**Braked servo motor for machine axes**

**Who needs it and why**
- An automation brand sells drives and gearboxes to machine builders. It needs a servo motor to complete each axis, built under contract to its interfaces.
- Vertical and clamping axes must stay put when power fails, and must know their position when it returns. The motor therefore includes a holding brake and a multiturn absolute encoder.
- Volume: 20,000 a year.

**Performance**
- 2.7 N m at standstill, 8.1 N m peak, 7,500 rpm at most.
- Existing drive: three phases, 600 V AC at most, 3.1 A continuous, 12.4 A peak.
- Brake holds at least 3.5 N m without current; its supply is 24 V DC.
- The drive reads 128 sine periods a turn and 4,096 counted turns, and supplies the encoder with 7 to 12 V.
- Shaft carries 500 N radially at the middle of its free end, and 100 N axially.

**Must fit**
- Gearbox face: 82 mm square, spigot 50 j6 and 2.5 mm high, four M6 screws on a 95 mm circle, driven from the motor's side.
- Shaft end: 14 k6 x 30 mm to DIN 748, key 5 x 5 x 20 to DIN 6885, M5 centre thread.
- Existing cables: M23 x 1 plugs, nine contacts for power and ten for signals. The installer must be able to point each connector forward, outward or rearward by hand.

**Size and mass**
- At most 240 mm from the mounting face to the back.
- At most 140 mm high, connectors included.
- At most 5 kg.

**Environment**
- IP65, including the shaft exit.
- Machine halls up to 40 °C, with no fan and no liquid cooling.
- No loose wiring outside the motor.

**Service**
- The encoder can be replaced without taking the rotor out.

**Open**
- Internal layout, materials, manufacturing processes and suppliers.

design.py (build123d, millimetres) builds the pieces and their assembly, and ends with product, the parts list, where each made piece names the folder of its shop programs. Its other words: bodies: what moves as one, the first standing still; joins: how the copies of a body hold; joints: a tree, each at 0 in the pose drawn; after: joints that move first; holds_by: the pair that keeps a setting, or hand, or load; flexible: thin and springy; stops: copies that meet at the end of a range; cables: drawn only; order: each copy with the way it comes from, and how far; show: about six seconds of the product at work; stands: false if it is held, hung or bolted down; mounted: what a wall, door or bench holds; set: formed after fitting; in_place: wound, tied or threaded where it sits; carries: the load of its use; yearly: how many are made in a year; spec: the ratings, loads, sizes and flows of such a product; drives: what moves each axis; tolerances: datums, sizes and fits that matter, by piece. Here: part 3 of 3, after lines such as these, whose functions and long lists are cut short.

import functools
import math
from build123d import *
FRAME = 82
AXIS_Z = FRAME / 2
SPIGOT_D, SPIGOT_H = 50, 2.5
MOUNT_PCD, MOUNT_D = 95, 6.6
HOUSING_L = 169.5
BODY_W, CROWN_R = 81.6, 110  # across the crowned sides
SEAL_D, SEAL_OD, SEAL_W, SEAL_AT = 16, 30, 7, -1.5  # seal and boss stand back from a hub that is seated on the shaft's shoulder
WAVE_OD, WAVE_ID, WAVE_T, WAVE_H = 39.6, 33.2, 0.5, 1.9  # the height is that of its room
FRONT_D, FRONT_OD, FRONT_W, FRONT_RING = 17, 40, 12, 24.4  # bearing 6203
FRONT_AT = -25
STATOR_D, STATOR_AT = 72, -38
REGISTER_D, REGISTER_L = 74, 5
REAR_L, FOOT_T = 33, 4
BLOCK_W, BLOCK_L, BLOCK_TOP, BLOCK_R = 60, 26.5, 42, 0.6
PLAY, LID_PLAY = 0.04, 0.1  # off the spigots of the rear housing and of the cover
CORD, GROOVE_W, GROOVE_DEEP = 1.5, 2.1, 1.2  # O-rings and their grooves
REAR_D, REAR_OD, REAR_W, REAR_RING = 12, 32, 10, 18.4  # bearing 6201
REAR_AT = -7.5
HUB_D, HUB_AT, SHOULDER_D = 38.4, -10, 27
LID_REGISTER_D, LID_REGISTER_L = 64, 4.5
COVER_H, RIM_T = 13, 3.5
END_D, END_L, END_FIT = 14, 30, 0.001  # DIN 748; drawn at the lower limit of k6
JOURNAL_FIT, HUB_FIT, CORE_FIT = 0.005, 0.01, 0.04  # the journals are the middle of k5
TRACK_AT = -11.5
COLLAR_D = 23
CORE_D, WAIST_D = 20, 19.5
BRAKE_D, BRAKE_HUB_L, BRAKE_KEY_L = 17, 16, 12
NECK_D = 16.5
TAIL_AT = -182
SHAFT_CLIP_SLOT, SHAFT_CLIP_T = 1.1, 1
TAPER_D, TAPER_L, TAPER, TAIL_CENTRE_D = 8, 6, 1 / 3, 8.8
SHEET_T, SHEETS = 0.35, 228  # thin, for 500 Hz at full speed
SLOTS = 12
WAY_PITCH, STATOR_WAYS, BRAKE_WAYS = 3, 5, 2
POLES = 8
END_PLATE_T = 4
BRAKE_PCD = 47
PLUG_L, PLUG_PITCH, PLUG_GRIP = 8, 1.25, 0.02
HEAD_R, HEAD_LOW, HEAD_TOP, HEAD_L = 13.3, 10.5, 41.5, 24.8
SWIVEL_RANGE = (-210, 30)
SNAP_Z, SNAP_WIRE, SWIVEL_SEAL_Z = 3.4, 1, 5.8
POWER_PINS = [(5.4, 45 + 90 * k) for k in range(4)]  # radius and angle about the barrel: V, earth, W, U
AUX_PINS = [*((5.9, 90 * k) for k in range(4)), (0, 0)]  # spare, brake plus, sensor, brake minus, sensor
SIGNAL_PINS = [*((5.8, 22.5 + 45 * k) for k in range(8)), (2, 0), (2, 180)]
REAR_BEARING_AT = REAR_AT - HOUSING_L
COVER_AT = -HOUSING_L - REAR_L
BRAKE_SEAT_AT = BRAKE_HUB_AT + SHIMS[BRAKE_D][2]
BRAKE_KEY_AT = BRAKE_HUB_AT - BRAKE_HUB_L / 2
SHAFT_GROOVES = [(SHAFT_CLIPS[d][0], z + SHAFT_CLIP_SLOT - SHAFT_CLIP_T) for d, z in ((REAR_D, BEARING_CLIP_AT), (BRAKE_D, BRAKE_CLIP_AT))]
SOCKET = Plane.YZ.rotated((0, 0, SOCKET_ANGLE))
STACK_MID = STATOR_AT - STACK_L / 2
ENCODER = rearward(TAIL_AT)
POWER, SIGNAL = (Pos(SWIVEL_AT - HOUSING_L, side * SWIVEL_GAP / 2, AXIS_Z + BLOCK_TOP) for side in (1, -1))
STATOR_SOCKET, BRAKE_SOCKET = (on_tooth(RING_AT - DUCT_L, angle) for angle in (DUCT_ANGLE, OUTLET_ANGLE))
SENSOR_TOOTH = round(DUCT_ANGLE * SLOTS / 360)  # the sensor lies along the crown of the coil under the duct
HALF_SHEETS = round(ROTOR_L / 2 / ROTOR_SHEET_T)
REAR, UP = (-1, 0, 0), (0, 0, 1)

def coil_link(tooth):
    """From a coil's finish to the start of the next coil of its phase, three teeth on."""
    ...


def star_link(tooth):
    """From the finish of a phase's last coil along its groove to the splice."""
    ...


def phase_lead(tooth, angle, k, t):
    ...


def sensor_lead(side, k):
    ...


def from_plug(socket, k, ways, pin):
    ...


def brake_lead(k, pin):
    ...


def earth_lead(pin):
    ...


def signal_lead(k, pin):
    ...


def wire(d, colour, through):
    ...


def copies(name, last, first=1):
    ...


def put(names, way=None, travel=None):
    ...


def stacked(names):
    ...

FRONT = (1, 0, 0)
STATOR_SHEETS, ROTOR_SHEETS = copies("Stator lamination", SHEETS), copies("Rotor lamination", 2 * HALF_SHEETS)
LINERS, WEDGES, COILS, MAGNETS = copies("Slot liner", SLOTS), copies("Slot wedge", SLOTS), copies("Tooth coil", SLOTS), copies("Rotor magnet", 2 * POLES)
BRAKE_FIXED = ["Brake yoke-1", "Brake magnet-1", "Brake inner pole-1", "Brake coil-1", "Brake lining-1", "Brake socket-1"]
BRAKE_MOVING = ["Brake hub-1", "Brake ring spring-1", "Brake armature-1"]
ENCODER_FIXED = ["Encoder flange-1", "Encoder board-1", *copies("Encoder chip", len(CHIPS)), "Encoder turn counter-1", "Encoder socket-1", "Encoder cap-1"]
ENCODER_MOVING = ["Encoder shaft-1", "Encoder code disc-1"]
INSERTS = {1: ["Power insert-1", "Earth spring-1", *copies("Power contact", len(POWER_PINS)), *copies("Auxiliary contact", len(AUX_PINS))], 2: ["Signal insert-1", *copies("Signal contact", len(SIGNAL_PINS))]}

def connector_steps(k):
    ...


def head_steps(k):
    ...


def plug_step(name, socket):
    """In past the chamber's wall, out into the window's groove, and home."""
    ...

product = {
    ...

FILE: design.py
    "joins": [
        *([a, b, "glue"] for sheets in (STATOR_SHEETS, ROTOR_SHEETS) for a, b in zip(sheets, sheets[1:])),  # bonding varnish
        *([sheet, "Main housing-1", "press"] for sheet in STATOR_SHEETS[:-1]),  # the housing is shrunk on
        ["Main housing-1", STATOR_SHEETS[-1], "stake"],
        *([sheet, "Shaft-1", "press"] for sheet in [*ROTOR_SHEETS, *copies("Rotor end plate", 2)]),
        *([liner, coil, "glue"] for liner, coil in zip(LINERS * 2, COILS + COILS[1:] + COILS[:1])),  # impregnating resin
        *([liner, STATOR_SHEETS[SHEETS // 2], "glue"] for liner in LINERS),
        *([wedge, liner, "glue"] for wedge, liner in zip(WEDGES, LINERS)),
        ["End insulator-1", STATOR_SHEETS[0], "glue"],
        ["End insulator-2", STATOR_SHEETS[-1], "glue"],
        ["Temperature sensor-1", COILS[SENSOR_TOOTH - 1], "glue"],
        ["Connection ring-1", "End insulator-2", "glue"],
        ["Star splice-1", "Connection ring-1", "glue"],
        ["Stator socket-1", "Connection ring-1", "glue"],
        *([magnet, f"Rotor end plate-{k // POLES + 1}", "glue"] for k, magnet in enumerate(MAGNETS)),
        *(["Rotor bandage-1", other, "glue"] for other in [*MAGNETS, *copies("Rotor end plate", 2)]),
        *([ring, "Shaft-1", "press"] for ring in ("Front bearing inner-1", "Rear bearing inner-1", "Brake hub-1", "Output key-1", "Brake key-1")),
        ["Shaft seal-1", "Main housing-1", "press"],  # its rubber case is sold 0.2 over the size drawn
        ["Bearing circlip-1", "Shaft-1", "snap"],
        ["Brake circlip-1", "Shaft-1", "snap"],
        *([f"Swivel snap ring-{k}", f"Connector elbow-{k}", "snap"] for k in (1, 2)),
        *([f"{name} plug-1", f"{name} socket-1", "press"] for name in ("Encoder", "Stator", "Brake")),
        *([f"Connector barrel-{k}", f"Connector hood-{k}", "press"] for k in (1, 2)),  # comes fixed from the connector's maker; drawn size on size
        *([INSERTS[k][0], f"Connector barrel-{k}", "press"] for k in (1, 2)),  # the insert latches in; its barbs are left off
    ],
    "joints": [
        {"name": "shaft", "type": "hinge", "on": "frame", "moves": "rotor", "at": [FRONT_AT + FRONT_W / 2, 0, AXIS_Z], "axis": [1, 0, 0]},
        {"name": "power swivel", "type": "hinge", "on": "frame", "moves": "power head", "at": list((POWER * Pos(0, 0, SWIVEL_SEAL_Z)).position), "axis": [0, 0, 1],
         "range": [a + 180 for a in SWIVEL_RANGE], "after": {"encoder swivel": -90}, "holds_by": ["Swivel spring-1", "Connector elbow-1"]},
        {"name": "encoder swivel", "type": "hinge", "on": "frame", "moves": "encoder head", "at": list((SIGNAL * Pos(0, 0, SWIVEL_SEAL_Z)).position), "axis": [0, 0, 1],
         "range": list(SWIVEL_RANGE), "after": {"power swivel": 90}, "holds_by": ["Swivel spring-2", "Connector elbow-2"]},
    ],
    "stops": [
        *({"joint": "power swivel", "at": a + 180, "between": ["Connector elbow-1", "Connector base-1"]} for a in SWIVEL_RANGE),
        *({"joint": "encoder swivel", "at": a, "between": ["Connector elbow-2", "Connector base-2"]} for a in SWIVEL_RANGE),
    ],
    # The rated torque is that at standstill, as for all such motors; at 6000 rpm the iron's loss leaves about 1.8 N m for good
    "drives": [{"joint": "shaft", "by": ["Tooth coil-1", "Rotor magnet-1"], "rated": 2.7, "peak": 8.1, "speed": 7500 * 6, "brake": True}],

    # Rails, all from the drive in the cabinet, which also holds the fuses and the stop circuit (it brakes, drops the 24 V and then cuts the inverter):
    # - inverter, 3 x 600 V AC at most, 3.1 A, 12.4 A peak: power contacts 4, 1 and 3 (U, V, W) -> 1 mm2 leads -> stator plug and socket -> duct -> four coils in series a phase -> star splice
    # - protective earth: power contact 2 -> green and yellow lead -> earth lug, lock washer and screw in the rear housing -> bare joint faces -> main housing and cover;
    #   power contact 2 -> earth spring -> barrel -> hood -> its screws -> elbow -> swivel spring -> base
    # - brake output, 24 V DC, 0.5 A: auxiliary contacts 2 and 4 -> red and blue leads -> brake plug and socket -> brake coil
    # - temperature input, 2 mA: auxiliary contacts 3 and 5 -> two leads -> stator plug and socket -> duct -> sensor on the winding; contact 1 is spare
    # - encoder input, 7 to 12 V, 60 mA: signal contacts 1 to 8 (supply, ground, sine, cosine, their references, RS-485) -> plug -> encoder board
    "cables": [
        # Each phase lead is spliced to its coil's start under a sleeve; the splices are left off
        # U is brown, V black and W grey; in this order they turn the shaft clockwise, seen from its tip (IEC 60034-8), the way that the encoder counts up
        wire(1.8, "black", phase_lead(1, 11, 4, 8.2)),
        wire(1.8, "brown", phase_lead(2, -8, 3, 3.7)),
        wire(1.8, "grey", phase_lead(3, -11, 2, -5.6)),
        wire(0.9, "white", sensor_lead(1, 1)),
        wire(0.9, "yellow", sensor_lead(-1, 0)),
        *(wire(0.7, "copper", coil_link(tooth)) for tooth in range(1, SLOTS - 2)),
        *(wire(0.7, "copper", star_link(tooth)) for tooth in range(SLOTS - 2, SLOTS + 1)),
        wire(1.8, "black", from_plug(STATOR_SOCKET, 4, STATOR_WAYS, POWER_PINS[0])),
        wire(1.8, "brown", from_plug(STATOR_SOCKET, 3, STATOR_WAYS, POWER_PINS[3])),
        wire(1.8, "grey", from_plug(STATOR_SOCKET, 2, STATOR_WAYS, POWER_PINS[2])),
        wire(0.9, "white", from_plug(STATOR_SOCKET, 1, STATOR_WAYS, AUX_PINS[4])),
        wire(0.9, "yellow", from_plug(STATOR_SOCKET, 0, STATOR_WAYS, AUX_PINS[2])),
        wire(1.8, "#9acd32", earth_lead(POWER_PINS[1])),  # green and yellow, in one colour
        wire(1.1, "red", brake_lead(1, AUX_PINS[1])),
        wire(1.1, "blue", brake_lead(0, AUX_PINS[3])),
        *(wire(0.9, colour, signal_lead(k, SIGNAL_PINS[pin])) for k, (colour, pin) in enumerate(zip(("red", "blue", "white", "brown", "pink", "black", "grey", "green"), (3, 4, 2, 5, 1, 6, 0, 7)))),
    ],
    "order": [
        *stacked(STATOR_SHEETS),
        put(LINERS, REAR, 90),
        put("End insulator-1", FRONT, 15),
        put("End insulator-2", REAR, 15),
        {"put": COILS, "in_place": "wound"},  # by a needle of 1.6, through the slots' mouths
        put(WEDGES, REAR, 105),
        put("Temperature sensor-1", REAR, 15),
        put("Connection ring-1", REAR, 10),
        put("Star splice-1", REAR, 10),
        put("Stator socket-1", REAR, 10),  # the stator is now tested and impregnated
        put("Main housing-1", FRONT, 150),  # heated, lowered over the stator with the duct clocked to its screw holes, and staked when it has cooled
        put("Wave spring-1", REAR, 170),
        {"group": "front core", "steps": stacked(ROTOR_SHEETS[:HALF_SHEETS])},
        {"group": "rear core", "steps": stacked(ROTOR_SHEETS[HALF_SHEETS:])},
        {"group": "rear", "steps": [
            put("Rear housing-1"), put(["Rear bearing inner-1", "Rear bearing outer-1"], FRONT, 20), put(BRAKE_FIXED, FRONT, 15),
            put(copies("Brake screw", 3), REAR, 45),  # tightened in turn, to 1 N m
            put("Housing O-ring-1", FRONT, 30),
        ]},
        {"group": "rotor", "steps": [
            put("Shaft-1"), put("Rotor end plate-1", REAR, 160), put("@front core", REAR, 155), put(MAGNETS[:POLES], REAR, 45),
            put("@rear core", REAR, 115),  # the press takes each half by its ribs, and turns this one by the skew
            put(MAGNETS[POLES:], REAR, 45), put("Rotor end plate-2", REAR, 75), {"put": ["Rotor bandage-1"], "in_place": "wound"},
            put("Brake shim-1", REAR, 50),  # picked from the brake's measured height between pilot and hub
            put("Brake key-1", UP, 15), put(BRAKE_MOVING, REAR, 55), put("Brake shim-2", REAR, 35), put("Brake circlip-1", REAR, 35),
            put(["Front bearing inner-1", "Front bearing outer-1"], FRONT, 60),
            put("@rear", REAR, 45),  # a sleeve presses on the bearing's inner ring
            put("Bearing shim-1", REAR, 30), put("Bearing circlip-1", REAR, 30),  # the air gap now lies open, and is checked with a feeler gauge
        ]},
        put("@rotor", REAR, 210),  # on a guide; the stator's socket passes through the window, and no lead is loose
        put(copies("Housing screw", 4), REAR, 50),
        put("Shaft seal-1", FRONT, 45),
        put("Earth lug-1", REAR, 35),
        put("Earth washer-1", REAR, 35),
        put("Earth screw-1", REAR, 40),
        # The contacts are crimped to their leads and then pushed into the inserts; here they come with them
        *connector_steps(1), *connector_steps(2), *head_steps(1), *head_steps(2),
        plug_step("Stator plug-1", STATOR_SOCKET),
        plug_step("Brake plug-1", BRAKE_SOCKET),
        {"group": "encoder", "steps": [put([*ENCODER_FIXED, *ENCODER_MOVING]), put("Torque arm-1", FRONT, 20), put(copies("Arm screw", 2), FRONT, 15)]},
        put("@encoder", REAR, 35),
        put("Taper screw-1", REAR, 45),
        put(copies("Ear screw", 2), REAR, 30),
        {"put": ["Encoder plug-1"], "path": [list((ENCODER * SOCKET.location).z_axis.direction * (PLUG_L + 1)), [-20, 0, 0]]},
        {"group": "cover", "steps": [put("Encoder cover-1"), put("Cover O-ring-1", FRONT, 10)]},
        put("@cover", REAR, 20),
        put(copies("Cover screw", 4), REAR, 20),
        put("Output key-1", UP, 10),
    ],
    "show": [
        {"move": {"encoder swivel": -90, "power swivel": 90}, "seconds": 1},
        {"move": {"encoder swivel": -180, "power swivel": 180}, "seconds": 1},
        {"move": {"shaft": 1080}, "seconds": 2},
        {"move": {"shaft": 990}, "seconds": 0.5},
        {"move": {"shaft": 0}, "seconds": 1.5},
    ],
    # Together the places keep the wave spring's room within 1.9 +0.5 -0.25, and the brake's air gap within 0.03 before its shim is picked
    "tolerances": {
        "Main housing": {
            "general": "ISO 2768-mK",
            "datums": [[0, FRAME / 2 - 5, 0], [SPIGOT_D / 2, 0, 1]],
            "features": [
                {"at": [SPIGOT_D / 2, 0, 1], "size": [-0.005, 0.011]},  # j6
                {"at": [SEAL_OD / 2, 0, SEAL_AT - SEAL_W / 2], "size": "H8", "position": 0.08, "ra": 1.6},
                {"at": [FRONT_OD / 2, 0, FRONT_AT + FRONT_W / 2], "size": "H7", "position": 0.04, "ra": 1.6},
                {"at": [STATOR_D / 2, 0, STACK_MID], "size": "JS7", "position": 0.06},
                {"at": [REGISTER_D / 2, 0, REGISTER_L / 2 - HOUSING_L], "size": "H7", "position": 0.04},
                {"at": [(WAVE_OD + WAVE_ID) / 4, 0, FRONT_AT + FRONT_W + WAVE_H], "place": 0.05},
                {"at": [0, (REGISTER_D + BODY_W) / 4, -HOUSING_L], "place": 0.05},
            ],
        },
        "Shaft": {
            "general": "ISO 2768-mK",
            "datums": [[(REAR_D + NECK_D) / 4, 0, REAR_BEARING_AT + REAR_W], [(REAR_D + JOURNAL_FIT) / 2, 0, REAR_BEARING_AT + REAR_W / 2]],
            "features": [
                {"at": [(END_D + END_FIT) / 2, 0, END_L / 2], "size": [0, 0.011], "position": 0.035, "ra": 0.8},  # k6: 14.001 to 14.012
                {"at": [SEAL_D / 2, 0, TRACK_AT / 2], "size": "h9", "ra": 0.4},
                {"at": [(FRONT_D + JOURNAL_FIT) / 2, 0, FRONT_AT + FRONT_W / 2], "size": "js5"},
                {"at": [(REAR_D + JOURNAL_FIT) / 2, 0, REAR_BEARING_AT + REAR_W / 2], "size": "js5"},
                {"at": [(CORE_D + CORE_FIT) / 2, 0, STACK_MID], "size": "js7"},
                {"at": [(BRAKE_D + HUB_FIT) / 2, 0, BRAKE_KEY_AT], "size": [0, 0.011]},
                {"at": [(REAR_D + TAIL_CENTRE_D) / 4, 0, TAIL_AT], "place": 0.1},  # a plug gauge in the encoder's taper stands within 0.1 of this face, and runs true within 0.02
                {"at": [(BRAKE_D + WAIST_D) / 4, 0, BRAKE_SEAT_AT], "place": 0.03},
                {"at": [(FRONT_D + COLLAR_D) / 4, 0, FRONT_AT], "place": 0.1},
                {"at": [(END_D + SEAL_D) / 4, 0, 0], "place": 0.1},
                *({"at": [(groove + d) / 4, 0, z - SHAFT_CLIP_SLOT], "place": 0.05} for (groove, z), d in zip(SHAFT_GROOVES, (REAR_D, BRAKE_D))),
            ],
        },
        "Rear housing": {
            "general": "ISO 2768-mK",
            "datums": [[0, -REGISTER_D / 2 - 2, 0], [(REGISTER_D - PLAY) / 2, 0, 0.7]],
            "features": [
                {"at": [(REGISTER_D - PLAY) / 2, 0, 0.7], "size": "js6"},
                {"at": [REGISTER_D / 2 - GROOVE_DEEP, 0, REGISTER_L / 2], "size": "h9"},
                {"at": [REAR_OD / 2, 0, REAR_AT + REAR_W / 2], "size": "H7", "position": 0.04, "ra": 1.6},
                {"at": [0, -LID_REGISTER_D / 2, LID_REGISTER_L / 2 - REAR_L], "size": "H8", "ra": 1.6},
                {"at": [(REAR_OD + SHOULDER_D) / 4, 0, REAR_AT], "place": 0.05},
                {"at": [0, -BRAKE_PCD / 2, REGISTER_L], "place": 0.05},
            ],
        },
        "Encoder cover": {
            "general": "ISO 2768-mK",
            "datums": [[LID_REGISTER_D / 2 + 1, 0, 0], [(LID_REGISTER_D - LID_PLAY) / 2, 0, 0.6]],
            "features": [
                {"at": [(LID_REGISTER_D - LID_PLAY) / 2, 0, 0.6], "size": "js8"},
                {"at": [LID_REGISTER_D / 2 - GROOVE_DEEP, 0, LID_REGISTER_L / 2], "size": "h9"},
            ],
        },
        "Rotor end plate": {"general": "ISO 2768-mK", "features": [{"at": [CORE_D / 2, 0, END_PLATE_T / 2], "size": "H7"}]},
    },
    "carries": [{"on": ["Shaft-1"], "newtons": 500}],
    "stands": False,
    "mounted": ["Main housing-1"],
    "spec": {
        "grams": 4200,
        "size": [END_L - COVER_AT + COVER_H, FRAME, AXIS_Z + BLOCK_TOP + HEAD_TOP],
        "mates": [["Main housing-1", f"PCD {MOUNT_PCD}"]],
        "volts": 600,
        "ip": 65,
        "rpm": 7500,
        "loads": [{"joint": "shaft", "newton_metres": 8.1}, {"on": "Shaft-1", "newtons": 500, "way": [0, 0, -1], "at": [END_L / 2, 0, AXIS_Z]}],
    },
}
